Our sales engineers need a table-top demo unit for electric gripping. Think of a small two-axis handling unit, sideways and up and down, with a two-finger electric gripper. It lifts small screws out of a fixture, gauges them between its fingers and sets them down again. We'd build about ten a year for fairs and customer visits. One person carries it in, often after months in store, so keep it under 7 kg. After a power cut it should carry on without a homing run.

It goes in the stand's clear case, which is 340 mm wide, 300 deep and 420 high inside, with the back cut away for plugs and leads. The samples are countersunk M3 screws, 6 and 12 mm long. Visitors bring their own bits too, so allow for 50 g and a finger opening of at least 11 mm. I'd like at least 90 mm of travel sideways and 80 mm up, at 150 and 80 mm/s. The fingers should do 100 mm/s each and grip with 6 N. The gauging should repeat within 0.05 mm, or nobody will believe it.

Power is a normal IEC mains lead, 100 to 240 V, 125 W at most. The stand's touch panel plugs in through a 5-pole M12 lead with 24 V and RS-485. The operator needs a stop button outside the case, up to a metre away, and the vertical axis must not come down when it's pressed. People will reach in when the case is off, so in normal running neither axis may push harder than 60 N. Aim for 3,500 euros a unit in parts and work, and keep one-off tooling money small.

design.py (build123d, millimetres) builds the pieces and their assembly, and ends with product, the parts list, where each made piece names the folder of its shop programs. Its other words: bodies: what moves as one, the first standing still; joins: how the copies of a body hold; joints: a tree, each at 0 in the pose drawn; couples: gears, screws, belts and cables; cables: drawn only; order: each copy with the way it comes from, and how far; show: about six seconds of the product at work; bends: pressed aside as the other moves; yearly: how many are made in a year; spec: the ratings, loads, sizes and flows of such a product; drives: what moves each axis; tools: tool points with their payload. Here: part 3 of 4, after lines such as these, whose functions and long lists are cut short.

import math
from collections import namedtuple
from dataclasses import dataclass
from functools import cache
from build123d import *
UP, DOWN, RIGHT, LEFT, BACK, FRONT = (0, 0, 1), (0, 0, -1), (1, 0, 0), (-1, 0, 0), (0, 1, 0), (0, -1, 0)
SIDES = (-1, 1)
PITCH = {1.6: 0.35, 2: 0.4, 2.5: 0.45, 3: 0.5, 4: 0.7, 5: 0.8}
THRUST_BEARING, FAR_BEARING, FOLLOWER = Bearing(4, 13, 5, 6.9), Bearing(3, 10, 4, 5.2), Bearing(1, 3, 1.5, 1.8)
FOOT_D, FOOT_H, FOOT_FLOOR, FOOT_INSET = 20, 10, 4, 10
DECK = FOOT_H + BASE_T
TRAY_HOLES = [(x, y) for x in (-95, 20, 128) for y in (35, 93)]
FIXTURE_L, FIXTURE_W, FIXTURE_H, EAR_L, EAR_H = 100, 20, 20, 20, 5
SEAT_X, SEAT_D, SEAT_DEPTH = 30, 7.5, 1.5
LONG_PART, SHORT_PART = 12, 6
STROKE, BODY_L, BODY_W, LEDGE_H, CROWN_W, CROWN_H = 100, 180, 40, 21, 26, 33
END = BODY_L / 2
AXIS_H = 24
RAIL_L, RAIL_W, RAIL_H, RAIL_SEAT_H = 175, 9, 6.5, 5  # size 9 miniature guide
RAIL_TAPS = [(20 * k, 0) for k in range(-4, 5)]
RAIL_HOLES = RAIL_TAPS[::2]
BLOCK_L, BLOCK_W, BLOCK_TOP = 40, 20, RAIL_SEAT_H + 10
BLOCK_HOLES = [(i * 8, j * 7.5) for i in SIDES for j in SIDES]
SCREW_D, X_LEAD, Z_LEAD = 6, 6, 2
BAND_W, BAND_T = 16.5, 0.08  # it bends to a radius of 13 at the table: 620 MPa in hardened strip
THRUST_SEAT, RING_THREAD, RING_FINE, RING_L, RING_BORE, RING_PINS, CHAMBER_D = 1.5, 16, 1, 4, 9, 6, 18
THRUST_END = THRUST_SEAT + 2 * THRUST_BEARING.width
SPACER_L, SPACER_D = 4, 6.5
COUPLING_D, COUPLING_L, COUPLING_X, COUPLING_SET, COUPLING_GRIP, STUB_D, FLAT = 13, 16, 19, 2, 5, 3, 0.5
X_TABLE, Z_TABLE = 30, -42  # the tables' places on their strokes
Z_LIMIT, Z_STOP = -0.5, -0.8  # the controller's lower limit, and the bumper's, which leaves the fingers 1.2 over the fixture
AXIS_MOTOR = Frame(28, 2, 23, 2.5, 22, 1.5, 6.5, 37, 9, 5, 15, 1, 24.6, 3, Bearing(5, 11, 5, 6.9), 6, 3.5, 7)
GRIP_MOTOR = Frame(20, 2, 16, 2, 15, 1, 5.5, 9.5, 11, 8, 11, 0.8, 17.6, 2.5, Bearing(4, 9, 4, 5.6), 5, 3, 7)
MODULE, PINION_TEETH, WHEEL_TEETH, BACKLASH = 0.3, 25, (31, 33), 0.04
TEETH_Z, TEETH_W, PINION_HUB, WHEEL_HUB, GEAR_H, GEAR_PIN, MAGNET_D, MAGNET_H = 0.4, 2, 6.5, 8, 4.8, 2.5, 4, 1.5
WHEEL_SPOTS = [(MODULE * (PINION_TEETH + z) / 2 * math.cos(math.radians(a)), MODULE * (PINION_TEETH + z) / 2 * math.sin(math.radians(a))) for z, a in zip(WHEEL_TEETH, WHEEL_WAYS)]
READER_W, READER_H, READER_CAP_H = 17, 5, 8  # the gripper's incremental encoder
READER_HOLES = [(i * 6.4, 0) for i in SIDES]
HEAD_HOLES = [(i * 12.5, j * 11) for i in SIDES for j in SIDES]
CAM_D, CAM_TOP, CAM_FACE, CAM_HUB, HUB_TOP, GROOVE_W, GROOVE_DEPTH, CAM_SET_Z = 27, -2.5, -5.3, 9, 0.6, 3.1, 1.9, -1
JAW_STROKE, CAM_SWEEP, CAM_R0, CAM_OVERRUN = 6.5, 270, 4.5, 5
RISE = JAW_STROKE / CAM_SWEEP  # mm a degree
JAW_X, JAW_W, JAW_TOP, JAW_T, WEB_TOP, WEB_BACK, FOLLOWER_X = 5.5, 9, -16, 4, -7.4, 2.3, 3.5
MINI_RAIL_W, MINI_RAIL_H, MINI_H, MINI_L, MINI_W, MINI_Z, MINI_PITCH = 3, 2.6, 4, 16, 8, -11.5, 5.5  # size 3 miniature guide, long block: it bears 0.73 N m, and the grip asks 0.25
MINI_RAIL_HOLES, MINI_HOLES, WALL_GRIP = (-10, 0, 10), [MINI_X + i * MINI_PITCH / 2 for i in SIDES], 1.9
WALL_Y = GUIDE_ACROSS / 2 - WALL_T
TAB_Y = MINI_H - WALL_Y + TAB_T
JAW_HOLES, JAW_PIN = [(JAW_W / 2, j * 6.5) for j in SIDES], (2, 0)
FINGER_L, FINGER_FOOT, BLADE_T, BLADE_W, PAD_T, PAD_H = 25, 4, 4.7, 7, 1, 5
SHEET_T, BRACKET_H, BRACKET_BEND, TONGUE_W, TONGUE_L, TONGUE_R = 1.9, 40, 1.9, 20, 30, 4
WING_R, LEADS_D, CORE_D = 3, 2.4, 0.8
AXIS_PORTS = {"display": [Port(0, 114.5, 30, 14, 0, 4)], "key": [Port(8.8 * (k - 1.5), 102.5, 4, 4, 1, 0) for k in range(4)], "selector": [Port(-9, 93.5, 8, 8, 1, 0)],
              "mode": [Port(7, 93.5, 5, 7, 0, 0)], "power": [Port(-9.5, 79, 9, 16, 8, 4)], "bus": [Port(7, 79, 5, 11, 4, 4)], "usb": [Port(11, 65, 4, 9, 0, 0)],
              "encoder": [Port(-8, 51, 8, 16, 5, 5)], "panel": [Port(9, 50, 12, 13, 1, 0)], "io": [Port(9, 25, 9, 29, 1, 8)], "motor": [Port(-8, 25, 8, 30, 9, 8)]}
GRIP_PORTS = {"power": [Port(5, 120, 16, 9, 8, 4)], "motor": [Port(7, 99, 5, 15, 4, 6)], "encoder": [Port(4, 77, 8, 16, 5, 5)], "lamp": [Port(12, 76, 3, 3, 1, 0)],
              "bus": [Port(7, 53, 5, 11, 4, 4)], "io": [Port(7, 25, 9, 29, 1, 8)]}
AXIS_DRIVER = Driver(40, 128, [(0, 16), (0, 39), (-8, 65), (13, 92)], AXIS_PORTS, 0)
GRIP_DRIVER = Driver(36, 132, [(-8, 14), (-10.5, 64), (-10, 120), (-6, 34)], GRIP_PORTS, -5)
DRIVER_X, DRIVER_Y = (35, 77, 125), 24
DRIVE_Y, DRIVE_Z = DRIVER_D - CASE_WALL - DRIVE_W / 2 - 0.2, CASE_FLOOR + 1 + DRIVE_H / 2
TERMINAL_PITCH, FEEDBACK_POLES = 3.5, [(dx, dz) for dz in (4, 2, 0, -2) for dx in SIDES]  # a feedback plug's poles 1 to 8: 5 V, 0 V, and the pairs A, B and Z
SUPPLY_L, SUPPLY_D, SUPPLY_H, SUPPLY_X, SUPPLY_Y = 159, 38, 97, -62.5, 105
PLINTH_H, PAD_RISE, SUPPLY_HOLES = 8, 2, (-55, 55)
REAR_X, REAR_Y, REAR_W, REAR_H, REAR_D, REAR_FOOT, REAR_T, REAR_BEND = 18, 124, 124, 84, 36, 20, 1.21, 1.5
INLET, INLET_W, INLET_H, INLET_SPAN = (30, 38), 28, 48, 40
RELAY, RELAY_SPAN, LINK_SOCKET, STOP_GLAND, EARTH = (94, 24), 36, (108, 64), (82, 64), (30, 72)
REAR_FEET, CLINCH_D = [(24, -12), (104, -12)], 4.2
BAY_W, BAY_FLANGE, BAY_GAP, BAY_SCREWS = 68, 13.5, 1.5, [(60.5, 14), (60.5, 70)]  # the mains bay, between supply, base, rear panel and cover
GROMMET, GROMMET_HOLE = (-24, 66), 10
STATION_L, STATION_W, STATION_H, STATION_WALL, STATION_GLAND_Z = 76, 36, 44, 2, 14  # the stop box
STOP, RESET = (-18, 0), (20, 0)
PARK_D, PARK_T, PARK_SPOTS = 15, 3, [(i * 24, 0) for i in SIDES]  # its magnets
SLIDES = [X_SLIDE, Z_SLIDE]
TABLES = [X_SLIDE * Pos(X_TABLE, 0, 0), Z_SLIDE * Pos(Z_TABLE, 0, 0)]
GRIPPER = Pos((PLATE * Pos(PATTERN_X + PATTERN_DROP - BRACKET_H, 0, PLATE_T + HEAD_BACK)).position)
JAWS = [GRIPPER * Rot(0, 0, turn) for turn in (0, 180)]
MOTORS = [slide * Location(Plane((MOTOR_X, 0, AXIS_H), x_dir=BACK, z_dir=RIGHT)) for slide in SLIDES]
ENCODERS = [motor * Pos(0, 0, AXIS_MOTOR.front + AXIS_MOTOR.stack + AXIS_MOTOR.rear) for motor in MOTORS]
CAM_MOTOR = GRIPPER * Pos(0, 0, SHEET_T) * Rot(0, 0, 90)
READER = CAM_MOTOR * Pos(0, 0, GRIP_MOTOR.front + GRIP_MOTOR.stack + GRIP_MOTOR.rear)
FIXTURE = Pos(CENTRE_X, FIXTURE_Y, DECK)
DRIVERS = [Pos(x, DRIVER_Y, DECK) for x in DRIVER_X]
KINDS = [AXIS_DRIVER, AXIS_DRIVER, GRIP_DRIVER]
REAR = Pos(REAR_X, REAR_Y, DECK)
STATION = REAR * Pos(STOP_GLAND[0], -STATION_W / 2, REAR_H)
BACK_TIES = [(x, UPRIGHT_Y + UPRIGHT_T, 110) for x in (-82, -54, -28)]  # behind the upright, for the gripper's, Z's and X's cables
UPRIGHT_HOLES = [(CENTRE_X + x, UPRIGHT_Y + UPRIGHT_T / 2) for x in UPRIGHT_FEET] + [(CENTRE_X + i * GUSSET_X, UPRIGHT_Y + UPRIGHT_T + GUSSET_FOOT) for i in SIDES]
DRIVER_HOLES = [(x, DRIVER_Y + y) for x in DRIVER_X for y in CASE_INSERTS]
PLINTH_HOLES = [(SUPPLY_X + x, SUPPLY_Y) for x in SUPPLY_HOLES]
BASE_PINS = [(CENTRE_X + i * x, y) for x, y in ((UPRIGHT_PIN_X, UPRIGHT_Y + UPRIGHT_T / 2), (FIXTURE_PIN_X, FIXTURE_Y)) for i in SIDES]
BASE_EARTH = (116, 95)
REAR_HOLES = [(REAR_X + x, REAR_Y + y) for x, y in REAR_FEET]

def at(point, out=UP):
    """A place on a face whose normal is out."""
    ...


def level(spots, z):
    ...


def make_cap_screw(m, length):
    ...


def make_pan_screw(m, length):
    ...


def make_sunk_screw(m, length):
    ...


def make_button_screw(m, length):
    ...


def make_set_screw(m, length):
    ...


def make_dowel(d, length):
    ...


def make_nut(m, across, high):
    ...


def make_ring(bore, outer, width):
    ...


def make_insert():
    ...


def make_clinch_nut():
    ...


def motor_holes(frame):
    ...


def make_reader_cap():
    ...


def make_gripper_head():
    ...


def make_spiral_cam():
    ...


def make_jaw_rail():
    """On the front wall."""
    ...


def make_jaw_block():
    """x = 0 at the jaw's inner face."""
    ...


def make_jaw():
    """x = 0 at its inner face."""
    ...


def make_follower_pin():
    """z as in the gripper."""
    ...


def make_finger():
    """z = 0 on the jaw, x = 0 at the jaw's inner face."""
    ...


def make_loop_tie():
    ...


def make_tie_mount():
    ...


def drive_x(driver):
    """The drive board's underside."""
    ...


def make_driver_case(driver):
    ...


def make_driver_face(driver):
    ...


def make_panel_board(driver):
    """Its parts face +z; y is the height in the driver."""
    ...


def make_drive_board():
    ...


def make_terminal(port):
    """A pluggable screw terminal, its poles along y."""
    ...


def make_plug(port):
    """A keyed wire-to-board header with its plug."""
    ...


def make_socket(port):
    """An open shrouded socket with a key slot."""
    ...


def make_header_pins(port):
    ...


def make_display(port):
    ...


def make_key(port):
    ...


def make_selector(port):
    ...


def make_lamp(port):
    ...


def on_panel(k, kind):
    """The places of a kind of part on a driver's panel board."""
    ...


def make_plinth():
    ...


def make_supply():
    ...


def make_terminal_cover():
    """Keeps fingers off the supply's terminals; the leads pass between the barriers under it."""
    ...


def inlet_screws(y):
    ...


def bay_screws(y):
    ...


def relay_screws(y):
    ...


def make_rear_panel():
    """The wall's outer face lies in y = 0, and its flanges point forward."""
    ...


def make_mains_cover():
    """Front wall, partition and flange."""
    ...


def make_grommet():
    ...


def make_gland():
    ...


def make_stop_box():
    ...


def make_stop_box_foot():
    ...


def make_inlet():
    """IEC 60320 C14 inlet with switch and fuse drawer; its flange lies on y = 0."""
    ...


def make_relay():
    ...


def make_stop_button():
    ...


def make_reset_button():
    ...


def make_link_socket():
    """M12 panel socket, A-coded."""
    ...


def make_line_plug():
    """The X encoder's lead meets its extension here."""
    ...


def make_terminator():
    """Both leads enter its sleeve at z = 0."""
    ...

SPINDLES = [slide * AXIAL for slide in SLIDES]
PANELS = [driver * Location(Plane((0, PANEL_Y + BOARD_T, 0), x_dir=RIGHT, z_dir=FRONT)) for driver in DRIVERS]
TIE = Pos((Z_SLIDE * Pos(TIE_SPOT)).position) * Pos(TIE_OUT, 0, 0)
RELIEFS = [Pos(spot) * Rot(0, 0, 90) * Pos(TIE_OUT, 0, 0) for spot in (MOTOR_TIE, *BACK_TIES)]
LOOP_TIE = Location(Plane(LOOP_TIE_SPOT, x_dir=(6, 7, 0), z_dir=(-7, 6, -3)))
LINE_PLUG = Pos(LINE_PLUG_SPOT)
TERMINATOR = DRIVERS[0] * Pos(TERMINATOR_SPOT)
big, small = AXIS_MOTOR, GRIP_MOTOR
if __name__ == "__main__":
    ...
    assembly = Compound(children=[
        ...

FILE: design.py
        READER * make_reader_cap(),  # Reader cap-1
        *[READER * at(p) * make_pan_screw(1.6, 10) for p in level(READER_HOLES, READER_CAP_H - 1.5)],  # Reader screw
        *[GRIPPER * at(p, DOWN) * make_sunk_screw(2, 4) for p in level(motor_holes(small), 0)],  # Gripper motor screw
        GRIPPER * make_spiral_cam(),  # Spiral cam-1
        GRIPPER * at((STUB_D / 2 - FLAT + 3, 0, CAM_SET_Z), RIGHT) * make_set_screw(2, 3),  # Cam set screw-1
        GRIPPER * make_gripper_head(),  # Gripper head-1
        *[GRIPPER * at(p) * make_cap_screw(2, 6) for p in level(HEAD_HOLES, SHEET_T)],  # Head screw
        *[jaw * make_jaw_rail() for jaw in JAWS],  # Jaw rail
        *[jaw * at((x, -WALL_Y - WALL_GRIP, MINI_Z), FRONT) * make_cap_screw(1.6, 4) for jaw in JAWS for x in MINI_RAIL_HOLES],  # Jaw rail screw
        *[jaw * Pos(JAW_X, 0, 0) * make_jaw_block() for jaw in JAWS],  # Jaw block
        *[jaw * Pos(JAW_X, 0, 0) * make_jaw() for jaw in JAWS],  # Jaw
        *[jaw * at((JAW_X + x, TAB_Y, MINI_Z), BACK) * make_cap_screw(2, 3) for jaw in JAWS for x in MINI_HOLES],  # Jaw screw
        *[jaw * Pos(JAW_X + FOLLOWER_X, 0, 0) * make_follower_pin() for jaw in JAWS],  # Follower pin
        *[jaw * Pos(JAW_X + FOLLOWER_X, 0, CAM_FACE - 0.1) * make_ring(FOLLOWER.bore, FOLLOWER.outer, FOLLOWER.width) for jaw in JAWS],  # Follower bearing
        *[jaw * Pos(JAW_X, 0, JAW_TOP - JAW_T) * make_finger() for jaw in JAWS],  # Finger
        *[jaw * Pos(JAW_X + JAW_PIN[0], 0, JAW_TOP - JAW_T - 3) * make_dowel(2, 6) for jaw in JAWS],  # Finger pin
        *[jaw * Pos(JAW_X, 0, 0) * at(p, DOWN) * make_button_screw(3, 8) for jaw in JAWS for p in level(JAW_HOLES, JAW_TOP - JAW_T - FINGER_FOOT)],  # Finger screw

        *[driver * make_driver_case(AXIS_DRIVER) for driver in DRIVERS[:2]],  # Axis driver case
        *[driver * make_driver_face(AXIS_DRIVER) for driver in DRIVERS[:2]],  # Axis driver face
        *[panel * make_panel_board(AXIS_DRIVER) for panel in PANELS[:2]],  # Axis panel board
        DRIVERS[2] * make_driver_case(GRIP_DRIVER),  # Grip driver case-1
        DRIVERS[2] * make_driver_face(GRIP_DRIVER),  # Grip driver face-1
        PANELS[2] * make_panel_board(GRIP_DRIVER),  # Grip panel board-1
        *[panel * at(p, DOWN) * make_pan_screw(2.2, 6.5) for panel, kind in zip(PANELS, KINDS) for p in level(kind.posts, 0)],  # Panel board screw
        *[driver * Location(Plane((drive_x(kind), DRIVE_Y, DRIVE_Z), x_dir=BACK, z_dir=RIGHT)) * make_drive_board() for driver, kind in zip(DRIVERS, KINDS)],  # Drive board
        *[place * make_display(AXIS_PORTS["display"][0]) for k in range(2) for place in on_panel(k, "display")],  # Display
        *[place * make_key(AXIS_PORTS["key"][0]) for k in range(2) for place in on_panel(k, "key")],  # Panel key
        *[place * make_selector(AXIS_PORTS["selector"][0]) for k in range(2) for place in on_panel(k, "selector")],  # Address switch
        *[place * make_selector(AXIS_PORTS["mode"][0]) for k in range(2) for place in on_panel(k, "mode")],  # Mode switch
        *[place * make_socket(AXIS_PORTS["usb"][0]) for k in range(2) for place in on_panel(k, "usb")],  # USB socket
        *[place * make_socket(AXIS_PORTS["panel"][0]) for k in range(2) for place in on_panel(k, "panel")],  # Pulse socket

        *[place * make_terminal(AXIS_PORTS["motor"][0]) for k in range(2) for place in on_panel(k, "motor")],  # Motor terminal
        *[place * Rot(0, 0, 90 * (k == 2)) * make_terminal(AXIS_PORTS["power"][0]) for k in range(3) for place in on_panel(k, "power")],  # Power terminal
        *[place * make_plug(AXIS_PORTS["bus"][0]) for k in range(3) for place in on_panel(k, "bus")],  # Bus plug
        *[place * make_plug(AXIS_PORTS["encoder"][0]) for k in range(3) for place in on_panel(k, "encoder")],  # Feedback plug
        *[place * make_socket(AXIS_PORTS["io"][0]) for k in range(3) for place in on_panel(k, "io")],  # IO header
        *[place * make_header_pins(AXIS_PORTS["io"][0]) for k in range(3) for place in on_panel(k, "io")],  # IO pins
        on_panel(2, "motor")[0] * make_plug(GRIP_PORTS["motor"][0]),  # Grip motor plug-1
        on_panel(2, "lamp")[0] * make_lamp(GRIP_PORTS["lamp"][0]),  # Ready lamp-1
        *[at(p, DOWN) * make_insert() for p in level(DRIVER_HOLES, DECK)],  # Case insert
        *[at(p, DOWN) * make_cap_screw(3, 10) for p in level(DRIVER_HOLES, FOOT_H)],  # Driver screw

        Pos(SUPPLY_X, SUPPLY_Y, DECK) * make_plinth(),  # Supply plinth-1
        Pos(SUPPLY_X, SUPPLY_Y, DECK + PLINTH_H + PAD_RISE) * make_supply(),  # Power supply-1
        Pos(SUPPLY_X, SUPPLY_Y, DECK + PLINTH_H + PAD_RISE) * make_terminal_cover(),  # Terminal cover-1
        Pos(*BASE_EARTH, DECK) * make_ring(4.3, 8, 0.5),  # Base earth washer-1
        Pos(*BASE_EARTH, DECK + 0.5) * make_pan_screw(4, 6),  # Base earth screw-1
        *[at(p, DOWN) * make_cap_screw(3, 20) for p in level(PLINTH_HOLES, FOOT_H)],  # Supply screw
        REAR * make_rear_panel(),  # Rear panel-1
        *[REAR * at(p) * make_clinch_nut() for p in level(REAR_FEET, REAR_T)],  # Clinch nut
        REAR * make_mains_cover(),  # Mains cover-1
        *[REAR * at(p, FRONT) * make_clinch_nut() for p in bay_screws(-2 * REAR_T)],  # Cover nut
        *[REAR * at(p, BACK) * make_pan_screw(3, 5) for p in bay_screws(0)],  # Mains cover screw
        REAR * at((BAY_W, *GROMMET), RIGHT) * make_grommet(),  # Grommet-1
        *[at(p, DOWN) * make_cap_screw(3, 10) for p in level(REAR_HOLES, FOOT_H)],  # Rear panel screw
        REAR * Pos(INLET[0], 0, INLET[1]) * make_inlet(),  # Mains inlet-1
        *[REAR * at(p, BACK) * make_pan_screw(3, 8) for p in inlet_screws(3)],  # Inlet screw
        *[REAR * at(p, FRONT) * make_nut(3, 5.5, 2.4) for p in inlet_screws(-REAR_T)],  # Inlet nut
        REAR * Pos(RELAY[0], -REAR_T, RELAY[1]) * make_relay(),  # Stop relay-1
        *[REAR * at(p, BACK) * make_pan_screw(3, 8) for p in relay_screws(0)],  # Relay screw
        *[REAR * at(p, FRONT) * make_nut(3, 5.5, 2.4) for p in relay_screws(-REAR_T - 2)],  # Relay nut
        REAR * at((EARTH[0], 0, EARTH[1]), BACK) * make_pan_screw(4, 10),  # Earth screw-1
        REAR * at((EARTH[0], -REAR_T, EARTH[1]), FRONT) * make_ring(4.3, 8, 0.5),  # Earth lock washer-1
        REAR * at((EARTH[0], -REAR_T - 0.5, EARTH[1]), FRONT) * make_nut(4, 7, 3.2),  # Earth nut-1
        STATION * make_stop_box(),  # Stop box-1
        STATION * make_stop_box_foot(),  # Stop box foot-1
        *[STATION * at(p) * make_dowel(PARK_D, PARK_T) for p in level(PARK_SPOTS, 0)],  # Stop box magnet
        STATION * at((*STOP, STATION_H)) * make_stop_button(),  # Stop button-1
        STATION * at((*STOP, STATION_H - STATION_WALL), DOWN) * make_nut(16, 19, 3),  # Stop button nut-1
        STATION * at((*RESET, STATION_H)) * make_reset_button(),  # Reset button-1
        STATION * at((*RESET, STATION_H - STATION_WALL), DOWN) * make_nut(12, 14, 2.5),  # Panel nut-1
        STATION * at((0, STATION_W / 2, STATION_GLAND_Z), BACK) * make_gland(),  # Cable gland-1
        REAR * at((STOP_GLAND[0], 0, STOP_GLAND[1]), BACK) * make_gland(),  # Cable gland-2
        REAR * at((STOP_GLAND[0], -REAR_T, STOP_GLAND[1]), FRONT) * make_nut(12, 15, 3),  # Gland nut-1
        REAR * at((LINK_SOCKET[0], 0, LINK_SOCKET[1]), BACK) * make_link_socket(),  # Touch panel socket-1
        REAR * at((LINK_SOCKET[0], -REAR_T, LINK_SOCKET[1]), FRONT) * make_nut(12, 14, 2.5),  # Panel nut-2
        *[place * make_tie_mount() for place in (TIE, *RELIEFS)],  # Tie mount
        LOOP_TIE * make_loop_tie(),  # Cable tie-1
        LINE_PLUG * make_line_plug(),  # Line plug-1
        TERMINATOR * make_terminator(),  # Bus terminator-1
    ])


def made(name, material, finish, **more):
    return {name: {"folder": name.lower().replace(" ", "_"), "material": material, "finish": finish, **more}}


def bought(name, what, finish="stainless steel", **more):
    return {name: {"bought": what, "finish": finish, **more}}


def thread(d, start, end, male=False, pitch=None):
    return {"male": male, "d": d, "pitch": pitch or PITCH[d], "from": list(start), "to": list(end)}


ALU, BRIGHT, PA12 = "aluminium 6061-T6", "aluminium", "PA12"
SUPPLY = "enclosed power supply 100-240 V to 24 V 4.5 A 108 W, short-circuit proof, with terminal cover"
STOP_BOX = "two-button control station 76 x 36 x 44, M12 entry"
PIECES = {}
for entry in [
    made("Base plate", ALU, BRIGHT), made("Upright", ALU, "nickel"), made("Gusset", ALU, BRIGHT), made("Fixture", ALU, BRIGHT),
    made("Handle", "mild steel S235", "chrome"), made("Supply plinth", ALU, BRIGHT), made("Rear panel", "steel DC01", "zinc steel"),
    made("Mains cover", "steel DC01", "zinc steel"), made("Harness tray", "aluminium 5052-H32", BRIGHT), made("Magnet shield", "free-cutting steel 11SMnPb30", "blackened steel"),
    made("Stop post", "stainless steel 303", "stainless steel"), made("Z stop post", "stainless steel 303", "stainless steel"),
    made("Slide body", "aluminium 6063-T6", BRIGHT), made("Saddle", ALU, BRIGHT), made("Table", ALU, BRIGHT), made("End block", ALU, BRIGHT),
    made("Bearing housing", ALU, BRIGHT, threads=[thread(RING_THREAD, (THRUST_END + RING_L + 0.5, 0, AXIS_H), (THRUST_END - 0.3, 0, AXIS_H), pitch=RING_FINE)]),
    made("Ring nut", "stainless steel 303", "stainless steel", threads=[thread(RING_THREAD, (0, 0, 0), (0, 0, RING_L), True, RING_FINE)]),
    made("Bearing spacer", "stainless steel 303", "stainless steel"), made("Motor flange", ALU, BRIGHT), made("Band guide", "resin", "#b4b5aa plastic"),
    made("Band clamp", "stainless steel 304", "stainless steel"), made("Adapter", ALU, BRIGHT), made("Gripper plate", ALU, BRIGHT),
    made("Motor front bell", ALU, BRIGHT), made("Motor rear bell", ALU, BRIGHT), made("Motor shaft", "stainless steel 303", "stainless steel"),
    made("Encoder pinion", "brass C360", "brass"), made("Small encoder wheel", "acetal (POM)", "white plastic"), made("Large encoder wheel", "acetal (POM)", "white plastic"),
    made("Encoder board", "FR4", "green plastic"), made("Encoder cover", PA12, "black plastic"),
    made("Gripper front bell", ALU, BRIGHT), made("Gripper rear bell", ALU, BRIGHT), made("Gripper shaft", "stainless steel 303", "stainless steel"), made("Reader cap", PA12, "black plastic"),
    made("Gripper bracket", "structural steel S355", "nickel"), made("Gripper head", ALU, BRIGHT), made("Spiral cam", "case-hardening steel 16MnCr5", "blackened steel"),
    made("Jaw", "stainless steel 303", "stainless steel"), made("Follower pin", "stainless steel 420", "stainless steel"), made("Finger", ALU, BRIGHT),
    made("Axis driver case", PA12, "black plastic"), made("Axis driver face", PA12, "#1b1d26 plastic"), made("Axis panel board", "FR4", "green plastic"),
    made("Grip driver case", PA12, "black plastic"), made("Grip driver face", PA12, "#1d3178 plastic"), made("Grip panel board", "FR4", "green plastic"), made("Drive board", "FR4", "green plastic"),

    bought("Foot", "rubber foot 20 x 10, screw-on, with a steel washer moulded in", "black rubber", material="rubber", grams=3),
    bought("Handle sleeve", "rubber grip sleeve 9.2 x 12 x 50", "black rubber", material="rubber", grams=3),
    bought("Long workpiece", f"sample part: countersunk screw blank 3 x {LONG_PART}", prop=True), bought("Short workpiece", f"sample part: countersunk screw blank 3 x {SHORT_PART}", prop=True),
    bought("Seal magnet", "flexible magnet strip 2 x 1", "black rubber", grams=1.3),
    bought("Guide rail", "MGN9H linear guide, rail 175 tapped from below", grams=66, threads=[thread(4, (x, y, 0), (x, y, RAIL_H)) for x, y in RAIL_TAPS]),
    bought("Guide block", "MGN9H linear guide, rail 175 tapped from below", grams=26, threads=[thread(3, (x, y, BLOCK_TOP), (x, y, BLOCK_TOP - 3.5)) for x, y in BLOCK_HOLES]),
    *[bought(f"{axis} ball screw", f"ball screw {SCREW_D} x {lead} C7 with machined ends", grams=42, threads=[thread(4, (0, 0, END + COUPLING_X - 0.3), (0, 0, END + THRUST_END + SPACER_L - 1), True, 0.5)])
      | bought(f"{axis} ball nut", f"ball screw {SCREW_D} x {lead} C7 with machined ends", grams=14)
      | bought(f"{axis} dust band", f"dust seal band {BAND_W} x {BAND_T}, hardened magnetic stainless strip", "#55505a paint", material="stainless steel 420", grams=2, flexible=True) for axis, lead in (("X", X_LEAD), ("Z", Z_LEAD))],
    bought("Bumper", "urethane bumper 5.5 x 1.5, 90 Shore A, with a push-in stem for a hole of 3", "#d9a441 rubber", material="TPU", grams=0.1),
    *[bought(f"{name} {ring} ring", f"BEARING {size}") for name, size in (("Far bearing", 623), ("Motor bearing", 685), ("Gripper bearing", 684)) for ring in ("outer", "inner")],
    # The pair's faces are ground so that ring nut and lock nut close it to its preload, with no end play
    *[bought(f"Thrust bearing {ring} ring", "angular contact ball bearing 724, 4 x 13 x 5, matched pair DF, preload 30 N", grams=grams) for ring, grams in (("outer", 2.2), ("inner", 0.9))],
    bought("Follower bearing", "miniature ball bearing MR31, 1 x 3 x 1.5", grams=0.05),
    bought("Coupling", "slit coupling 13 x 16, bores 3 and 5, 0.3 N m", BRIGHT, grams=4, threads=[thread(2.5, (COUPLING_D / 2, 0, z), (d / 2, 0, z)) for z, d in ((COUPLING_SET, STUB_D), (COUPLING_L - COUPLING_SET, AXIS_MOTOR.bearing.bore))]),
    *[bought(f"{name} stator", what, "#15171f paint", grams=iron) | bought(f"{name} winding", what, "copper", grams=copper) | bought(f"{name} socket", what, "#efeadb plastic", grams=0.5)
      | bought(f"{name} rotor", what.replace("stator with coils", "rotor with magnet"), "steel", grams=rotor) | bought(f"{name} plug", "JST ZE plug, 6 poles, keyed", "white plastic", grams=0.3)
      | bought(f"{name} wave washer", f"wave washer for a bearing of {frame.bearing.outer}, 1 mm high when free", "blackened steel", grams=0.1)
      for name, what, frame, iron, copper, rotor in (("Motor", "frameless hybrid stepper motor stator with coils 28 x 37, 24 V 1 A 0.1 N m", AXIS_MOTOR, 110, 22, 34),
                                                      ("Gripper", "frameless hybrid stepper motor stator with coils 20 x 9.5, 24 V 0.5 A 0.02 N m", GRIP_MOTOR, 14.5, 3.2, 3.2))],
    bought("Motor tie screw", "pan head through-screw M2.5, 45 long", grams=1.9, threads=[thread(2.5, (0, 0, -35), (0, 0, -45), True)]), bought("Case insert", "INSERT M3x4", "brass"),
    *[bought(name, "toothed lock washer DIN 6798 A 4.3", grams=0.1) for name in ("Earth lock washer", "Base earth washer")],
    bought("Pinion magnet", f"MAGNET {MAGNET_D}x{MAGNET_H}", "nickel"), bought("Wheel magnet", f"MAGNET {MAGNET_D}x{MAGNET_H}", "nickel"),  # magnetised across the diameter
    # On the boards, a header and its plug are one piece; only the header is soldered, and the plug pulls off
    bought("Encoder plug", "JST SH header and plug, 4 poles, keyed", "black plastic", grams=0.3),
    bought("Encoder reader", "incremental encoder kit 5 V, A B Z line driver, 10-pole socket", "black plastic", grams=2),
    bought("Code disc", "incremental encoder kit 5 V, A B Z line driver, 10-pole socket", grams=0.3),
    bought("Jaw rail", "RSR3N miniature linear guide, rail 30", grams=1.7, threads=[thread(1.6, (x, -WALL_Y, MINI_Z), (x, MINI_RAIL_H - WALL_Y, MINI_Z)) for x in MINI_RAIL_HOLES]),
    bought("Jaw block", "RSR3N miniature linear guide, rail 30", grams=1.6, threads=[thread(2, (x, MINI_H - WALL_Y, MINI_Z), (x, MINI_RAIL_H - WALL_Y, MINI_Z)) for x in MINI_HOLES]),
    bought("Motor cable tie", "cable tie 2.5", "white plastic", material="PA6", grams=0.2, flexible=True), bought("Cable tie", "cable tie 3.6", "white plastic", material="PA6", grams=0.3),
    bought("Tie mount", "adhesive tie mount with cable tie 3.6", "white plastic", material="PA6", grams=1), bought("Line plug", "wire-to-wire plug pair, 4 poles, 3 A", "white plastic", grams=2),
    bought("Bus terminator", "RS-485 terminating resistor 120 ohm 0.25 W, sleeved, with two leads", "black rubber", grams=0.3),
    bought("Display", "four-digit red LED display 0.36 inch", "#6e1410 plastic", grams=3), bought("Panel key", "tact switch 6 x 6", "#b3261e plastic", grams=0.3),
    bought("Address switch", "rotary code switch, 16 positions", "#1f4fc4 plastic", grams=0.8), bought("Mode switch", "rotary mode switch", "#16275e plastic", grams=0.4),
    bought("USB socket", "USB mini-B socket, upright", grams=0.6), bought("Pulse socket", "shrouded header, 6 poles", "black plastic", grams=1),
    bought("Motor terminal", "pluggable terminal block 3.5, 8 poles, 8 A", "#3f9a5c plastic", grams=7), bought("Power terminal", "pluggable terminal block 3.5, 4 poles, 8 A", "#3f9a5c plastic", grams=4),
    bought("Bus plug", "tall wire-to-board header and plug, pitch 2, 4 poles, keyed", "white plastic", grams=0.5), bought("Feedback plug", "latching wire-to-board header and plug, pitch 2, 2 x 5 poles, keyed", "black plastic", grams=1),
    bought("IO header", "box header 2 x 8", "black plastic", grams=2), bought("IO pins", "box header 2 x 8", "#d98a2b paint", grams=0.5),
    bought("Grip motor plug", "tall wire-to-board header and plug, pitch 2, 6 poles, 2 A, keyed", "white plastic", grams=0.7), bought("Ready lamp", "green LED 3 mm on a spacer", "#35e06a plastic", grams=0.2),
    bought("Terminal cover", SUPPLY, "clear", material="PC", grams=3), bought("Power supply", SUPPLY, BRIGHT, grams=600, threads=[thread(3, (x, 0, 0), (x, 0, 5)) for x in SUPPLY_HOLES]),
    bought("Mains inlet", "IEC C14 inlet 250 V with two-pole switch, T 3.15 A fuse and insulating boot", "black plastic", grams=35), bought("Stop relay", "relay 24 V DC with coil diode, two contacts 10 A, flange mount", "#303236 plastic", grams=35),
    bought("Stop button", "emergency stop switch 16 mm with yellow collar, latching, NC 24 V 3 A", "#c0281e plastic", grams=22, threads=[thread(16, (0, 0, 0), (0, 0, -12), True, 1)]),
    bought("Stop box", STOP_BOX, "#b9bbb6 plastic", material="PC", grams=28, threads=[thread(12, (0, STATION_W / 2, STATION_GLAND_Z), (0, STATION_W / 2 - 8, STATION_GLAND_Z), pitch=1.5)]),
    bought("Stop box foot", STOP_BOX, "black plastic", material="PC", grams=11), bought("Stop box magnet", f"MAGNET {PARK_D}x{PARK_T}", "nickel"), bought("Cable gland", "GLAND M12", "black plastic"),
    bought("Gland nut", "gland lock nut M12x1.5", "nickel", grams=2, threads=[thread(12, (0, 0, 0), (0, 0, 3), pitch=1.5)]),
    bought("Grommet", "rubber grommet, bore 6, for a hole of 10", "black rubber", material="rubber", grams=0.4), bought("Tray spacer", "spacer 3.2 x 6 x 6", BRIGHT, grams=0.3),
    bought("Stop button nut", "panel nut M16x1", grams=2, threads=[thread(16, (0, 0, 0), (0, 0, 3), pitch=1)]),
    bought("Reset button", "push button 12 mm, NO 24 V 2 A", "#1f4fc4 plastic", grams=8, threads=[thread(12, (0, 0, 0), (0, 0, -10), True, 1)]),
    bought("Touch panel socket", "M12 panel socket, 5 poles, 24 V and RS-485", "nickel", grams=15, threads=[thread(12, (0, 0, 0), (0, 0, -10), True, 1)]),
    bought("Panel nut", "panel nut M12x1", grams=1.5, threads=[thread(12, (0, 0, 0), (0, 0, 2.5), pitch=1)]),
    *[bought(name, size) for name, size in {
        "Foot screw": "ISO7045 M4x10", "Handle screw": "ISO4762 M5x14", "Gusset screw": "ISO4762 M4x12", "Upright screw": "ISO4762 M5x16", "Fixture screw": "ISO4762 M4x10",
        "Mounting screw": "ISO4762 M3x20", "Rail screw": "ISO10642 M4x10", "Saddle screw": "ISO4762 M3x6", "Nut screw": "ISO4762 M2.5x8", "End pin": "ISO2338 3x8",
        "End block screw": "ISO4762 M3x10", "Screw clip": "DIN6799 2.3", "Housing screw": "ISO4762 M3x12", "Lock nut": "ISO4032 M4x0.5", "Spindle set screw": "ISO4026 M2.5x4",
        "Shaft set screw": "ISO4026 M2.5x4", "Flange screw": "ISO4762 M3x20", "Motor mounting screw": "ISO4762 M2.5x8", "Table screw": "ISO10642 M3x8", "Table pin": "ISO2338 3x8",
        "Guide screw": "ISO4762 M2x16", "Clamp screw": "ISO7045 M2.5x5", "Wheel pin": "ISO2338 2.5x6", "Encoder board screw": "ISO7045 M1.6x4",
        "Cover screw": "ISO7045 M1.6x5", "Adapter screw": "ISO10642 M4x12", "Plate screw": "ISO4762 M4x8", "Pilot pin": "ISO2338 6x8", "Key pin": "ISO2338 3x8",
        "Bracket screw": "ISO4762 M3x6", "Earth washer": "ISO7089 M3", "Gripper earth screw": "ISO4762 M3x4", "Gripper tie screw": "ISO7045 M2x20", "Reader screw": "ISO7045 M1.6x10",
        "Gripper motor screw": "ISO10642 M2x4", "Cam set screw": "ISO4026 M2x3", "Head screw": "ISO4762 M2x6", "Jaw rail screw": "ISO4762 M1.6x4", "Jaw screw": "ISO4762 M2x3",
        "Finger pin": "ISO2338 2x6", "Finger screw": "ISO7380 M3x8", "Panel board screw": "TAPPING 2.2x6.5", "Driver screw": "ISO4762 M3x10",
        "Supply screw": "ISO4762 M3x20", "Clinch nut": "CLINCH M3", "Rear panel screw": "ISO4762 M3x10", "Inlet screw": "ISO7045 M3x8", "Inlet nut": "ISO4032 M3",
        "Relay screw": "ISO7045 M3x8", "Relay nut": "ISO4032 M3", "Earth screw": "ISO7045 M4x10", "Earth nut": "ISO4032 M4", "Base earth screw": "ISO7045 M4x6",
        "Base pin": "ISO2338 4x12", "Mounting pin": "ISO2338 3x8", "Tray screw": "ISO7380 M3x12", "Cover nut": "CLINCH M3", "Mains cover screw": "ISO7045 M3x5"}.items()],
]:
    PIECES |= entry

# Copies of a piece in each slide, jaw or driver, where there is more than one
EACH = {"Seal magnet": 2, "Mounting screw": 4, "Rail screw": len(RAIL_HOLES), "Saddle screw": 4, "Nut screw": 2, "End pin": 4, "Bumper": 2, "End block screw": 2, "Housing screw": 2,
        "Thrust bearing outer ring": 2, "Thrust bearing inner ring": 2, "Flange screw": 2, "Motor mounting screw": 4, "Table screw": 2, "Table pin": 2, "Band guide": 2, "Guide screw": 4,
        "Band clamp": 2, "Clamp screw": 4, "Motor tie screw": 4, "Motor bearing outer ring": 2, "Motor bearing inner ring": 2, "Wheel pin": 2, "Wheel magnet": 2, "Encoder board screw": 2,
        "Cover screw": 2, "Gripper tie screw": 4, "Gripper bearing outer ring": 2, "Gripper bearing inner ring": 2, "Reader screw": 2, "Gripper motor screw": 4, "Head screw": 4,
        "Adapter screw": 4, "Plate screw": 4, "Bracket screw": 4, "Jaw rail screw": 3, "Jaw screw": 2, "Finger screw": 2, "Panel board screw": 4, "Panel key": 4, "Case insert": 2, "Driver screw": 2,
        "Foot": 4, "Foot screw": 4, "Handle screw": 4, "Gusset": 2, "Gusset screw": 4, "Upright screw": len(UPRIGHT_HOLES), "Fixture screw": 2, "Supply screw": 2, "Clinch nut": 2,
        "Rear panel screw": 2, "Inlet screw": 2, "Inlet nut": 2, "Relay screw": 2, "Relay nut": 2, "Base pin": len(BASE_PINS), "Mounting pin": 2, "Magnet shield": 3,
        "Tray spacer": len(TRAY_HOLES), "Tray screw": len(TRAY_HOLES), "Cover nut": 2, "Mains cover screw": 2, "Stop box magnet": 2}
POSTS = [["Stop post-1", "Stop post-2"], ["Z stop post-1", "Stop post-3"]]  # of each slide, at its far end and at its motor
AXES = "XZ"


def of(k, *names):
    """The copies of these pieces in the k-th slide, jaw or driver."""
    return [f"{name}-{k * EACH.get(name, 1) + n + 1}" for name in names for n in range(EACH.get(name, 1))]


def point(place, *local):
    return [round(v, 3) for v in (place * Pos(*local)).position]


def way(place, local):
    return [round(v, 6) + 0 for v in (place * Pos(local)).position - place.position]


def put(copies, side=None, travel=None, **more):
    return {"put": copies, **({"from": list(side), "travel": travel} if side else {}), **more}


def group(name, *steps):
    return {"group": name, "steps": list(steps)}


# What moves as one
def slide_frame(k):
    return of(k, "Slide body", "Seal magnet", "Mounting screw", "Mounting pin", "Guide rail", "Rail screw", "End pin", "Bumper", "End block", "End block screw", "Far bearing outer ring", "Bearing housing",
              "Housing screw", "Thrust bearing outer ring", "Ring nut", "Motor flange", "Flange screw", "Motor mounting screw", "Band clamp", "Clamp screw", "Motor front bell", "Motor stator",
              "Motor winding", "Motor socket", "Motor plug", "Motor rear bell", "Motor tie screw", "Motor bearing outer ring", "Motor wave washer", "Wheel pin", "Encoder board", "Encoder plug",
              "Encoder board screw", "Encoder cover", "Cover screw") + [f"{AXES[k]} dust band-1", *POSTS[k]]


def carriage(k):
    return of(k, "Guide block", "Saddle", "Saddle screw", "Nut screw", "Table", "Table screw", "Table pin", "Band guide", "Guide screw") + [f"{AXES[k]} ball nut-1"]


BODIES = {
    "frame": ["Base plate-1"],
    "X carriage": carriage(0) + of(0, "Adapter", "Adapter screw", "Cable tie") + ["Tie mount-1", "Tie mount-2"] + slide_frame(1),
    "Z carriage": carriage(1) + of(0, "Gripper plate", "Plate screw", "Pilot pin", "Key pin", "Bracket screw", "Gripper bracket", "Earth washer", "Gripper earth screw", "Gripper front bell",
                                   "Gripper stator", "Gripper winding", "Gripper socket", "Gripper plug", "Gripper rear bell", "Gripper tie screw", "Gripper bearing outer ring",
                                   "Gripper wave washer", "Motor cable tie", "Encoder reader", "Reader cap", "Reader screw", "Gripper motor screw", "Gripper head", "Head screw")
    + of(0, "Jaw rail", "Jaw rail screw") + of(1, "Jaw rail", "Jaw rail screw"),
    "cam": of(0, "Spiral cam", "Cam set screw", "Gripper shaft", "Gripper rotor", "Gripper bearing inner ring", "Code disc"),
    **{name: of(k, "Jaw block", "Jaw", "Jaw screw", "Follower pin", "Follower bearing", "Finger", "Finger pin", "Finger screw") for k, name in enumerate(("right jaw", "left jaw"))},
    "long part": ["Long workpiece-1"], "short part": ["Short workpiece-1"],
}
JOINTS = [
    {"name": "X", "type": "slide", "on": "frame", "moves": "X carriage", "at": point(TABLES[0], 0, 0, BLOCK_TOP), "axis": RIGHT, "range": [-STROKE / 2 - X_TABLE, STROKE / 2 - X_TABLE]},
    {"name": "Z", "type": "slide", "on": "X carriage", "moves": "Z carriage", "at": point(TABLES[1], 0, 0, BLOCK_TOP), "axis": UP, "range": [Z_LIMIT, STROKE / 2 - Z_TABLE]},
    {"name": "grip", "type": "slide", "on": "Z carriage", "moves": "right jaw", "at": point(GRIPPER, JAW_X, -WALL_Y, MINI_Z), "axis": RIGHT, "range": [CAM_R0 - JAW_X - FOLLOWER_X, CAM_R0 + JAW_STROKE - JAW_X - FOLLOWER_X]},
    {"name": "left jaw", "type": "slide", "on": "Z carriage", "moves": "left jaw", "at": point(GRIPPER, -JAW_X, WALL_Y, MINI_Z), "axis": LEFT, "range": [CAM_R0 - JAW_X - FOLLOWER_X, CAM_R0 + JAW_STROKE - JAW_X - FOLLOWER_X]},
    {"name": "cam", "type": "hinge", "on": "Z carriage", "moves": "cam", "at": point(GRIPPER, 0, 0, 0), "axis": UP},
    # The samples stand free in their seats, and go wherever the fingers or a hand take them
    *[{"name": name, "type": "slide", "on": "frame", "moves": name, "at": point(FIXTURE, i * SEAT_X, 0, FIXTURE_H), "axis": UP, "range": [0, 350], "loose": True, "after": {"Z": 30, "X": 20}} for i, name in zip(SIDES, ("long part", "short part"))],
]
# The motors turn the cam and the ball screws, and these move the jaws and the tables; the couples name them the other way round
COUPLES = [
    {"follows": "cam", "drive": "grip", "ratio": -1 / RISE, "between": ["Spiral cam-1", "Follower bearing-1"]},
    {"follows": "left jaw", "drive": "cam", "ratio": -RISE, "between": ["Follower bearing-2", "Spiral cam-1"]},
]
# Set screws, lock nuts, ring nuts and the screws in the carriages and jaws go in with medium thread-locker.
# Case inserts are knurled and set with heat, clinch nuts are squeezed into the sheet, and the line plug, the terminator and the loop's tie hang on their cables
JOINS = [["Handle sleeve-1", "Handle-1", "press"], ["Handle sleeve-2", "Handle-2", "press"], ["Motor cable tie-1", "Gripper stator-1", "tie"],
         ["Pilot pin-1", "Gripper plate-1", "press"], ["Key pin-1", "Gripper plate-1", "press"], ["Code disc-1", "Gripper shaft-1", "glue"],
         *[[f"Tie mount-{k}", host, "glue"] for k, host in enumerate(["Bearing housing-2", "Motor stator-2", *["Upright-1"] * len(BACK_TIES)], 1)],
         *[[nut, "Rear panel-1", "press"] for nut in of(0, "Clinch nut")], *[[nut, "Mains cover-1", "press"] for nut in of(0, "Cover nut")],
         *[[magnet, host, how] for magnet in of(0, "Stop box magnet") for host, how in (("Stop box foot-1", "glue"), ("Rear panel-1", "magnet"))],
         *[[pin, "Base plate-1", "press"] for pin in of(0, "Base pin")], *[[pin, host, "press"] for k, host in enumerate(("Upright-1", "Adapter-1")) for pin in of(k, "Mounting pin")]]
for k, name in ((0, "Motor"), (1, "Motor"), (0, "Gripper")):
    shaft = f"{name} shaft-{k + 1}"
    JOINS += [[copy, shaft, "press"] for copy in of(k, f"{name} rotor", f"{name} bearing inner ring")]
    JOINS.append([f"{name} rotor-{k + 1}", shaft, "glue"])
    JOINS.append([f"{name} plug-{k + 1}", f"{name} socket-{k + 1}", "press"])  # the plug latches in its socket
for k, (axis, lead, parent) in enumerate(zip(AXES, (X_LEAD, Z_LEAD), ("frame", "X carriage"))):
    screw, along, shields = f"{axis} ball screw-1", way(SLIDES[k], RIGHT), of(k, "Magnet shield")
    BODIES[f"{axis} spindle"] = [screw] + of(k, "Far bearing inner ring", "Screw clip", "Thrust bearing inner ring", "Bearing spacer", "Lock nut", "Coupling", "Spindle set screw", "Shaft set screw",
                                            "Motor shaft", "Motor rotor", "Motor bearing inner ring", "Encoder pinion", "Pinion magnet") + shields[2:]
    JOINTS.append({"name": f"{axis} spindle", "type": "hinge", "on": parent, "moves": f"{axis} spindle", "at": point(SPINDLES[k], 0, 0, END), "axis": along})
    COUPLES.append({"follows": f"{axis} spindle", "drive": axis, "ratio": -360 / lead, "between": [screw, f"{axis} ball nut-1"], "unit": True})
    for n, size in enumerate(("Small", "Large")):
        wheel, name = f"{size} encoder wheel-{k + 1}", f"{axis} {size.lower()} wheel"
        BODIES[name] = [wheel, of(k, "Wheel magnet")[n], shields[n]]
        JOINTS.append({"name": name, "type": "hinge", "on": parent, "moves": name, "at": point(ENCODERS[k], *WHEEL_SPOTS[n], 1), "axis": along})
        COUPLES.append({"follows": name, "drive": f"{axis} spindle", "ratio": -PINION_TEETH / WHEEL_TEETH[n], "between": [wheel, f"Encoder pinion-{k + 1}"]})
        JOINS.append([of(k, "Wheel magnet")[n], wheel, "press"])
    JOINS += [[copy, f"{host}-{k + 1}", how] for name, host, how in (("Seal magnet", "Slide body", "glue"), ("End pin", "Slide body", "press"), ("Table pin", "Table", "press"),
              ("Wheel pin", "Motor rear bell", "press"), ("Encoder pinion", "Motor shaft", "press"), ("Pinion magnet", "Encoder pinion", "glue"), ("Encoder plug", "Encoder board", "solder"),
              ("Follower pin", "Jaw", "press")) for copy in of(k, name)]
    JOINS += [[copy, host, "press"] for copies, hosts in ((of(k, "Bumper"), POSTS[k]), (POSTS[k], of(k, "End block", "Bearing housing")),
              (shields, of(k, "Small encoder wheel", "Large encoder wheel", "Encoder pinion"))) for copy, host in zip(copies, hosts)]


def panel_parts(k):
    own = of(k, "Display", "Panel key", "Address switch", "Mode switch", "USB socket", "Pulse socket", "Motor terminal") if k < 2 else of(0, "Grip motor plug", "Ready lamp")
    return own + of(k, "Power terminal", "Bus plug", "Feedback plug", "IO header")


def driver_pieces(k):
    """Case, face and panel board."""
    return of(k, "Axis driver case", "Axis driver face", "Axis panel board") if k < 2 else of(0, "Grip driver case", "Grip driver face", "Grip panel board")


for k in range(3):
    case, face, board = driver_pieces(k)
    JOINS += [[face, case, "snap"], *[[part, board, "solder"] for part in panel_parts(k)], *[[insert, case, "press"] for insert in of(k, "Case insert")]]


# Order of assembly
def motor_steps(k, name, place):
    rear, front = way(place, UP), way(place, DOWN)
    outer, inner = of(k, f"{name} bearing outer ring"), of(k, f"{name} bearing inner ring")
    return [group(f"{name} rotor {k + 1}", put(of(k, f"{name} shaft")), put(of(k, f"{name} rotor"), rear, 60), put([outer[0], inner[0]], front, 25), put([outer[1], inner[1]], rear, 25)),
            put(of(k, f"{name} front bell")), put([f"@{name} rotor {k + 1}"], rear, 30), put(of(k, f"{name} stator", f"{name} winding", f"{name} socket"), rear, 60),
            put(of(k, f"{name} wave washer"), rear, 20), put(of(k, f"{name} rear bell"), rear, 25), put(of(k, f"{name} tie screw"), rear, 55)]


def slide_steps(k):
    axis, slide = AXES[k], SLIDES[k]
    near, far, top, under = (way(slide, w) for w in (RIGHT, LEFT, UP, DOWN))
    pins, bumpers, shields, outer, inner = (of(k, name) for name in ("End pin", "Bumper", "Magnet shield", "Thrust bearing outer ring", "Thrust bearing inner ring"))
    wheels = [group(f"{axis} wheel {n + 1}", put([wheel]), put([magnet], near, 5), put([shields[n]], near, 5)) for n, (wheel, magnet) in enumerate(zip(of(k, "Small encoder wheel", "Large encoder wheel"), of(k, "Wheel magnet")))]
    guide_screws = of(k, "Guide screw")
    return [
        group(f"{axis} slide",
              group(f"{axis} guide", put(of(k, "Guide rail", "Guide block")), put(of(k, "Saddle"), top, 25), put(of(k, "Saddle screw"), top, 25),
                    put([f"{axis} ball screw-1", f"{axis} ball nut-1"], far, 230)),
              put(of(k, "Slide body")), put(of(k, "Seal magnet"), top, 10), put([f"@{axis} guide"], near, 200), put(of(k, "Rail screw"), under, 15),
              put(pins[:2], far, 10), put(pins[2:], near, 10),
              group(f"{axis} housing", put(of(k, "Bearing housing")), put(POSTS[k][1:], far, 10), put(bumpers[1:], far, 10)), put([f"@{axis} housing"], near, 50), put(of(k, "Housing screw"), near, 35),
              put([outer[0], inner[0]], near, 30), put([outer[1], inner[1]], near, 30), put(of(k, "Ring nut"), near, 20), put(of(k, "Bearing spacer"), near, 20), put(of(k, "Lock nut"), near, 15),
              put(of(k, "Nut screw"), far, 110),  # tightened with the nut run up to the thrust bearings, which centres it on the screw
              group(f"{axis} end", put(of(k, "End block")), put(POSTS[k][:1], near, 10), put(bumpers[:1], near, 10)), put([f"@{axis} end"], far, 25), put(of(k, "End block screw"), far, 15),
              put(of(k, "Far bearing outer ring", "Far bearing inner ring"), far, 12), put(of(k, "Screw clip"), under, 30),
              group(f"{axis} motor", *motor_steps(k, "Motor", MOTORS[k]), put(of(k, "Wheel pin"), near, 10), put(of(k, "Encoder pinion"), near, 12), put(of(k, "Pinion magnet"), near, 8),
                    *wheels, put([f"@{axis} wheel 1"], near, 12), put([f"@{axis} wheel 2"], near, 12), put(shields[2:], near, 8),
                    group(f"{axis} sensor", put(of(k, "Encoder board")), put(of(k, "Encoder plug"), near, 10)), put([f"@{axis} sensor"], near, 10), put(of(k, "Encoder board screw"), near, 12),
                    put(of(k, "Encoder cover"), near, 20), put(of(k, "Cover screw"), top, 10), put(of(k, "Motor plug"), far, 10),
                    put(of(k, "Coupling"), far, 15), put(of(k, "Shaft set screw"), under, 10), put(of(k, "Motor flange"), far, 25), put(of(k, "Motor mounting screw"), far, 20)),
              put([f"@{axis} motor"], near, 20), put(of(k, "Flange screw"), near, 90), put(of(k, "Spindle set screw"), under, 30)),
        put(of(k, "Mounting pin"), top, 10), put([f"@{axis} slide"], top, 60), put(of(k, "Mounting screw"), top, 45),
        put(of(k, "Table"), top, 25), put(of(k, "Table screw"), top, 15), put(of(k, "Table pin"), top, 10), put([f"{axis} dust band-1"], top, 15),
        put(of(k, "Band guide"), top, 25), *[put(pair, path=[[20.5 * v for v in end], [25 * v for v in top]]) for pair, end in ((guide_screws[:2], far), (guide_screws[2:], near))], put(of(k, "Band clamp"), top, 15), put(of(k, "Clamp screw"), top, 15)]


def driver_steps(k):
    case, face, board = driver_pieces(k)
    parts = panel_parts(k)
    return [group(f"driver {k + 1}",
                  group(f"panel {k + 1}", put([board]), put(parts[:-1], FRONT, 15), put(of(k, "IO header", "IO pins"), FRONT, 15), put([face], FRONT, 25), put(of(k, "Panel board screw"), BACK, 12)),
                  put([case]), put(of(k, "Case insert"), DOWN, 8), put(of(k, "Drive board"), FRONT, 65), put([f"@panel {k + 1}"], FRONT, 20)),
            put([f"@driver {k + 1}"], UP, 20), put(of(k, "Driver screw"), DOWN, 15)]


def jaw_steps(k):
    out, wall = way(JAWS[k], RIGHT), way(JAWS[k], FRONT)
    return [group(f"jaw {k + 1}", put(of(k, "Jaw rail", "Jaw block")), put(of(k, "Jaw"), way(JAWS[k], BACK), 20), put(of(k, "Jaw screw"), way(JAWS[k], BACK), 12)),
            put([f"@jaw {k + 1}"], out, 35), put(of(k, "Jaw rail screw"), wall, 10), put(of(k, "Follower pin"), UP, 15), put(of(k, "Follower bearing"), UP, 10)]


ORDER = [
    put(["Base plate-1"]), put(of(0, "Foot"), DOWN, 15), put(of(0, "Foot screw"), DOWN, 20),
    *[step for k in range(2) for step in (group(f"handle {k + 1}", put(of(k, "Handle")), put(of(k, "Handle sleeve"), along=f"Handle-{k + 1}")), put([f"@handle {k + 1}"], UP, 20))],
    put(of(0, "Handle screw"), DOWN, 20), put(of(0, "Base pin"), UP, 12),
    group("upright", put(["Upright-1"]), put(of(0, "Gusset"), BACK, 20), put(of(0, "Gusset screw"), BACK, 45)), put(["@upright"], UP, 20), put(of(0, "Upright screw"), DOWN, 22),
    put(["Fixture-1"], UP, 20), put(of(0, "Fixture screw"), UP, 20),
    *driver_steps(0), *driver_steps(1), *driver_steps(2),
    put(["Supply plinth-1"], UP, 20), put(["Power supply-1", "Terminal cover-1"], UP, 20), put(of(0, "Supply screw"), DOWN, 25),
    put(["Base earth washer-1"], UP, 10), put(["Base earth screw-1"], UP, 12),

    group("rear panel", put(["Rear panel-1"]), put(of(0, "Clinch nut"), UP, 5), put(["Mains inlet-1"], BACK, 30), put(of(0, "Inlet screw"), BACK, 12), put(of(0, "Inlet nut"), FRONT, 10),
          put(["Stop relay-1"], FRONT, 40), put(of(0, "Relay screw"), BACK, 12), put(of(0, "Relay nut"), FRONT, 10), put(["Earth screw-1"], BACK, 15), put(["Earth lock washer-1"], FRONT, 15), put(["Earth nut-1"], FRONT, 15),
          put(["Touch panel socket-1", "Cable gland-2"], BACK, 20), put(["Panel nut-2", "Gland nut-1"], FRONT, 20),
          group("mains cover", put(["Mains cover-1"]), put(of(0, "Cover nut"), FRONT, 5), put(["Grommet-1"], RIGHT, 5)), put(["@mains cover"], FRONT, 40), put(of(0, "Mains cover screw"), BACK, 10)),
    put(["@rear panel"], UP, 110), put(of(0, "Rear panel screw"), DOWN, 15),
    group("stop box", put(["Stop box-1"]), put(["Stop button-1", "Reset button-1"], UP, 35), put(["Stop button nut-1", "Panel nut-1"], DOWN, 45), put(["Cable gland-1"], BACK, 12),
          put(["Stop box foot-1"], DOWN, 8), put(of(0, "Stop box magnet"), DOWN, 5)), put(["@stop box"], UP, 20),
    *slide_steps(0), put(["Adapter-1"], FRONT, 15), put(of(0, "Adapter screw"), FRONT, 18), *slide_steps(1),
    group("gripper",
          group("gripper motor", *motor_steps(0, "Gripper", CAM_MOTOR), put(["Encoder reader-1", "Code disc-1"], UP, 10), put(["Reader cap-1"], UP, 12), put(of(0, "Reader screw"), UP, 15)),
          group("head", put(["Gripper head-1"]), *jaw_steps(0), *jaw_steps(1)),
          put(["Gripper bracket-1"]), put(["@gripper motor"], path=[[0, 0, 1.3], [35, 0, 0]]), put(of(0, "Gripper motor screw"), DOWN, 10),
          put(["Gripper plug-1"], path=[[0, 0, -5.2], [15, 0, 0]]),
          put(["Spiral cam-1"], DOWN, 12), put(["Cam set screw-1"], RIGHT, 20), put(["@head"], DOWN, 15), put(of(0, "Head screw"), UP, 45), put(["Motor cable tie-1"], in_place="tied"),
          put(["Earth washer-1"], UP, 5), put(["Gripper earth screw-1"], UP, 10),
          *[step for k in range(2) for step in (group(f"finger {k + 1}", put(of(k, "Finger")), put(of(k, "Finger pin"), UP, 8)), put([f"@finger {k + 1}"], DOWN, 10))],
          put(of(0, "Finger screw") + of(1, "Finger screw"), DOWN, 35),
          group("plate", put(["Gripper plate-1"]), put(["Pilot pin-1", "Key pin-1"], FRONT, 10)), put(["@plate"], BACK, 10), put(of(0, "Bracket screw"), BACK, 12)),
    put(["@gripper"], FRONT, 50), put(of(0, "Plate screw"), FRONT, 50),
    put(["Tie mount-1"], RIGHT, 15), put([f"Tie mount-{k + 2}" for k in range(len(RELIEFS))], BACK, 15), put(["Cable tie-1"], in_place="tied"), put(["Line plug-1"], BACK, 15), put(["Bus terminator-1"], FRONT, 15),
    put(of(0, "Tray spacer"), DOWN, 10), put(["Harness tray-1"], DOWN, 15), put(of(0, "Tray screw"), DOWN, 15),
    put(["Long workpiece-1"], UP, 15), put(["Short workpiece-1"], path=[[0, 0, 2], [0, -30, 0]]),
]


# Cables
def cable(d, finish, *legs):
    """Each leg is a body, a radius and the corners that lie on it; they are rounded to that radius, or to what fits between them."""
    bodies, radii, corners = zip(*[(body, radius, Vector(p)) for body, radius, *points in legs for p in points])
    ways = [(b - a).normalized() for a, b in zip(corners, corners[1:])]
    turns = [0, *[math.tan(math.radians(a.get_angle(b)) / 2) for a, b in zip(ways, ways[1:])], 0]
    fits = [(b - a).length / max(turns[k] + turns[k + 1], 1e-6) for k, (a, b) in enumerate(zip(corners, corners[1:]))]
    through = [(bodies[0], corners[0], ways[0])]
    for k in range(1, len(ways)):
        r, before, after = min(radii[k], *fits[k - 1:k + 1]), ways[k - 1], ways[k]
        through.append((bodies[k], corners[k] - before * r * turns[k], before))
        if turns[k] > 0.4:
            through.append((bodies[k], corners[k] + (after - before).normalized() * r * (math.hypot(1, turns[k]) - 1), (before + after).normalized()))
        through.append((bodies[k], corners[k] + after * r * turns[k], after))
    through.append((bodies[-1], corners[-1], ways[-1]))
    kept = [stop for stop, following in zip(through, through[1:]) if (following[1] - stop[1]).length > 0.8] + through[-1:]
    return {"d": d, "finish": finish, "through": [[body, [round(v, 2) for v in p], [round(v, 3) + 0 for v in heading]] for body, p, heading in kept]}


def port(k, kind, dx=0, dz=0, out=0):
    """Where a lead enters a plug on a driver's face, or a corner in front of it."""
    spot = KINDS[k].ports[kind][0]
    return tuple(point(DRIVERS[k], spot.x + dx, -spot.proud - out, spot.z + dz))


def through_tie(side, before, after):
    return [point(LOOP_TIE, 0, 3.1 * side, z) for z in (-before, after)]


def through_relief(k, side, before=14, after=14):
    return [point(RELIEFS[k], 0, -3.1 * side, z) for z in (before, -after)]


def through_motor_tie(row, y, before, after, d=LEADS_D / 2):
    """A core of the gripper's cables: down through the motor's tie, in its row from the stator outward, and out under it to its sleeve."""
    x, under = GRIP_MOTOR.size / 2 + (row + 0.5) * d, 4.4 + row * d
    corners = [*before, (x, y, 17), (x, y, under), (22 - row, y, under), after] if before else [(x, y, 12.4), (x, y, under), after]
    return ("Z carriage", 4, *[point(GRIPPER, *p) for p in corners])


def from_supply(k, *corners):
    """A lead from the supply's k-th terminal."""
    x, y, z = SUPPLY_X + SUPPLY_L / 2, SUPPLY_Y - 1.8, DECK + PLINTH_H + PAD_RISE + 18.75 + 9.5 * k
    return ("frame", 7, (x - 5, y, z), (x + 6, y, z), *corners)


def through_grommet(dy, dz):
    return [point(REAR, BAY_W + dx, GROMMET[0] + dy, GROMMET[1] + dz) for dx in (-10, 10)]


def coil(x, y, turns, r=29, pitch=4.5):
    """The corners of a plain lead that lies wound up on the table."""
    return [(x - pitch * k / 4, y + j * r, 2 + r + i * r) for k, (j, i) in enumerate([(1, -1), (-1, -1), (-1, 1), (1, 1)] * turns + [(1, -1), (-1, -1)])]


# Mains, 100 to 240 V, all inside the mains bay: IEC inlet with switch and T 3.15 A fuse, to the supply's L and N; earth to the stud on the rear panel, and from there to the supply and, out through the bay's grommet, to the base.
# 24 V, 4.5 A from the supply, through the bay's grommet: to the stop relay's terminals, and on to the touch panel's socket (0.4 A).
# Drive rail, 24 V, 3 A at most, behind the relay's 10 A contact: Z driver (0.14 A a phase), X driver (0.5 A), gripper driver (0.5 A).
# Stop: in the stop box, the latching button lies in series with the relay's coil and drops the drive rail; the reset button picks the relay up, and its second contact holds it.
# 5 V, 0.5 A from each driver's converter: its encoder, and 3.3 V for its logic and display.
# Z and X: a motor cable (4 x 0.25 mm2) to the motor terminal's four lower poles and an encoder cable (5 V, 0 V, RS-485) to poles 1 to 4 of the feedback plug, on the first and the second driver.
# Gripper: a motor cable to the third driver's motor plug, and an encoder cable (5 V, 0 V, pairs A, B, Z) to poles 1 to 8 of its feedback plug; the screen shares the 0 V pole and earths the bracket.
# RS-485 runs from the touch panel's socket through the three bus plugs, and ends in 120 ohm on the first driver's. There is no brake, fan, home switch or limit switch.
# The moving cables are tied at the gripper's motor, at the Z slide and behind the upright, and hang free between the ties; their points only give the loops' shape
SLEEVE, EARTH_WIRE, LOW, ON_DECK = "#17181c rubber", "#7fb02a plastic", FOOT_H - 2.7, DECK + 2.2  # under the base, the cables lie side by side in the tray
PHASES = ("red plastic", "white plastic", "#d9c23a plastic", "black plastic")
READER_CORES = ("#d98a9c plastic", "black plastic", *["white plastic"] * 6)  # poles 1 to 8 of the gripper's encoder, at a pitch of 1
CABLES = [
    # Gripper encoder and motor
    cable(5, SLEEVE, ("Z carriage", 90, (-0.6, -88, 103), (9, -82, 118)),
          ("X carriage", 90, (33, -68, 148), (35, -58, 195), (12, -38, 246), (6.5, -34.1, 268), (6.5, -34.1, 296), (3, 2, 303), (-19, -1, 262), *through_tie(-1, 46, 28)),
          ("frame", 15, (-103, 64, 190), *through_relief(1, -1), (-86, 62, 60), (-84, 61, LOW), (-64, 87, LOW), (118, 87, LOW), (118, -9, LOW), (117, -3, 46), (124, -1, 84), (127, 8, 91))),
    cable(5, SLEEVE, ("Z carriage", 90, (3, -82, 89), (16, -80, 90)),
          ("X carriage", 90, (60, -71, 117), (64, -63, 172), (20, -36, 240), (6.5, -27.9, 268), (6.5, -27.9, 293), (5, 8, 296), (-14, 3, 254), *through_tie(1, 46, 20)),
          ("frame", 15, (-93, 63, 190), *through_relief(1, 1), (-78, 61, 60), (-77, 60.5, LOW), (-60, 81, LOW), (112, 81, LOW), (112, -9, LOW), (110, -3, 50), (113, 6, 88), (117, 10, 96))),
    # Their cores at the gripper, and the bracket's earth
    *[cable(1.2, colour, through_motor_tie(n % 2, y, [], (25, y, 5 + n % 2))) for n, (colour, y) in enumerate(zip(PHASES, (-0.6, -0.6, 0.6, 0.6)))],
    *[cable(CORE_D, colour, through_motor_tie(row, y, [(12.5, pin, 31), (18 + row, pin, 31), (17 + row, y, 22)], (22 - row, y + 1, 20), CORE_D))
      for n, colour in enumerate(READER_CORES) for row, y, pin in [(n % 3, n // 3 * CORE_D - 8.1, n - 4.5)]],
    cable(1.2, SLEEVE, through_motor_tie(0, -9.1, [(6, -9, 40.9), (6, -17, 40.9), (15, -14, 31)], (22, -6.9, 20))),
    # Z motor and encoder
    cable(4, SLEEVE, ("X carriage", 13, (-21.5, -22.8, 344.4), (-21.5, -22.8, 339), *through_relief(0, -1, 4.5, 8.5), (-26, 10, 296), (-32, 14, 250), (-46, 24, 226)),
          ("frame", 13, (-54, 66, 205), *through_relief(2, -1), (-58, 69, 55), (-58, 70, LOW), (-66, 48, LOW), (-68, 8, LOW), (16, -4, LOW), (58, -6, LOW), (47, -6, 28))),
    cable(4, SLEEVE, ("X carriage", 13, (-21.5, -30, 370), (-21.5, -10, 370), *through_relief(0, 1, 14, 8.5), (-20, 16, 298), (-27, 19, 250), (-41, 27, 224)),
          ("frame", 13, (-48, 66, 203), *through_relief(2, 1), (-50, 69, 55), (-50, 70, LOW), (-36, 50, LOW), (-34, 22, LOW), (72, 22, LOW), (72, -7, LOW), (44, -1, 42), (30, 5, 60))),
    # X motor and encoder
    cable(4, SLEEVE, ("frame", 18, (114.5, 23.2, 182.4), (98, 23.2, 182.4), (70, 50, 178), (-28, 54, 165), *through_relief(3, -1), (-34, 62, 55)),
          ("frame", 13, (-34, 63, LOW), (-8, 55, LOW), (90, 54, LOW), (90, -7, LOW), (83, -4, 24))),
    cable(4, SLEEVE, ("frame", 13, (140, 13, 182.4), (140, 40, 191), (120, 40, 191))),
    cable(4, SLEEVE, ("frame", 16, (104, 40, 191), (92, 40, 191), (70, 60, 182), (-21, 60, 158), *through_relief(3, 1), (-28, 70, 55)),
          ("frame", 13, (-28, 70, LOW), (-6, 61, LOW), (102, 60, LOW), (102, -7, LOW), (88, -1, 46), (72, 5, 60))),
    # The cores at the drivers
    *[cable(1.3, colour, ("frame", 5, end, (end[0] - 4, end[1] + 1, 33 + 2.5 * n), port(k, "motor", -1, TERMINAL_PITCH * (n - 3.5), 9), port(k, "motor", -1, TERMINAL_PITCH * (n - 3.5))))
      for k, end in enumerate(((47.5, -6, 27), (83.5, -4, 23))) for n, colour in enumerate(PHASES)],
    *[cable(1.1, "white plastic", ("frame", 6, port(k, "encoder", dx, dz), port(k, "encoder", dx - 1, dz, 10), (DRIVER_X[k] - 4.5, 5, 59.5))) for k in range(2) for dx, dz in FEEDBACK_POLES[:4]],
    *[cable(1.3, colour, ("frame", 12, port(2, "motor", dz=dz), (132, 13, 115.4 + dz), (120, 11, 101), (116, 9, 94))) for colour, dz in (("red plastic", 5), ("white plastic", 1), ("black plastic", -1), ("#b8bcc4 plastic", -5))],
    *[cable(CORE_D, colour, ("frame", 6, port(2, "encoder", *pole), port(2, "encoder", *pole, 6), (126, 6, 89))) for colour, pole in zip(READER_CORES, FEEDBACK_POLES)],
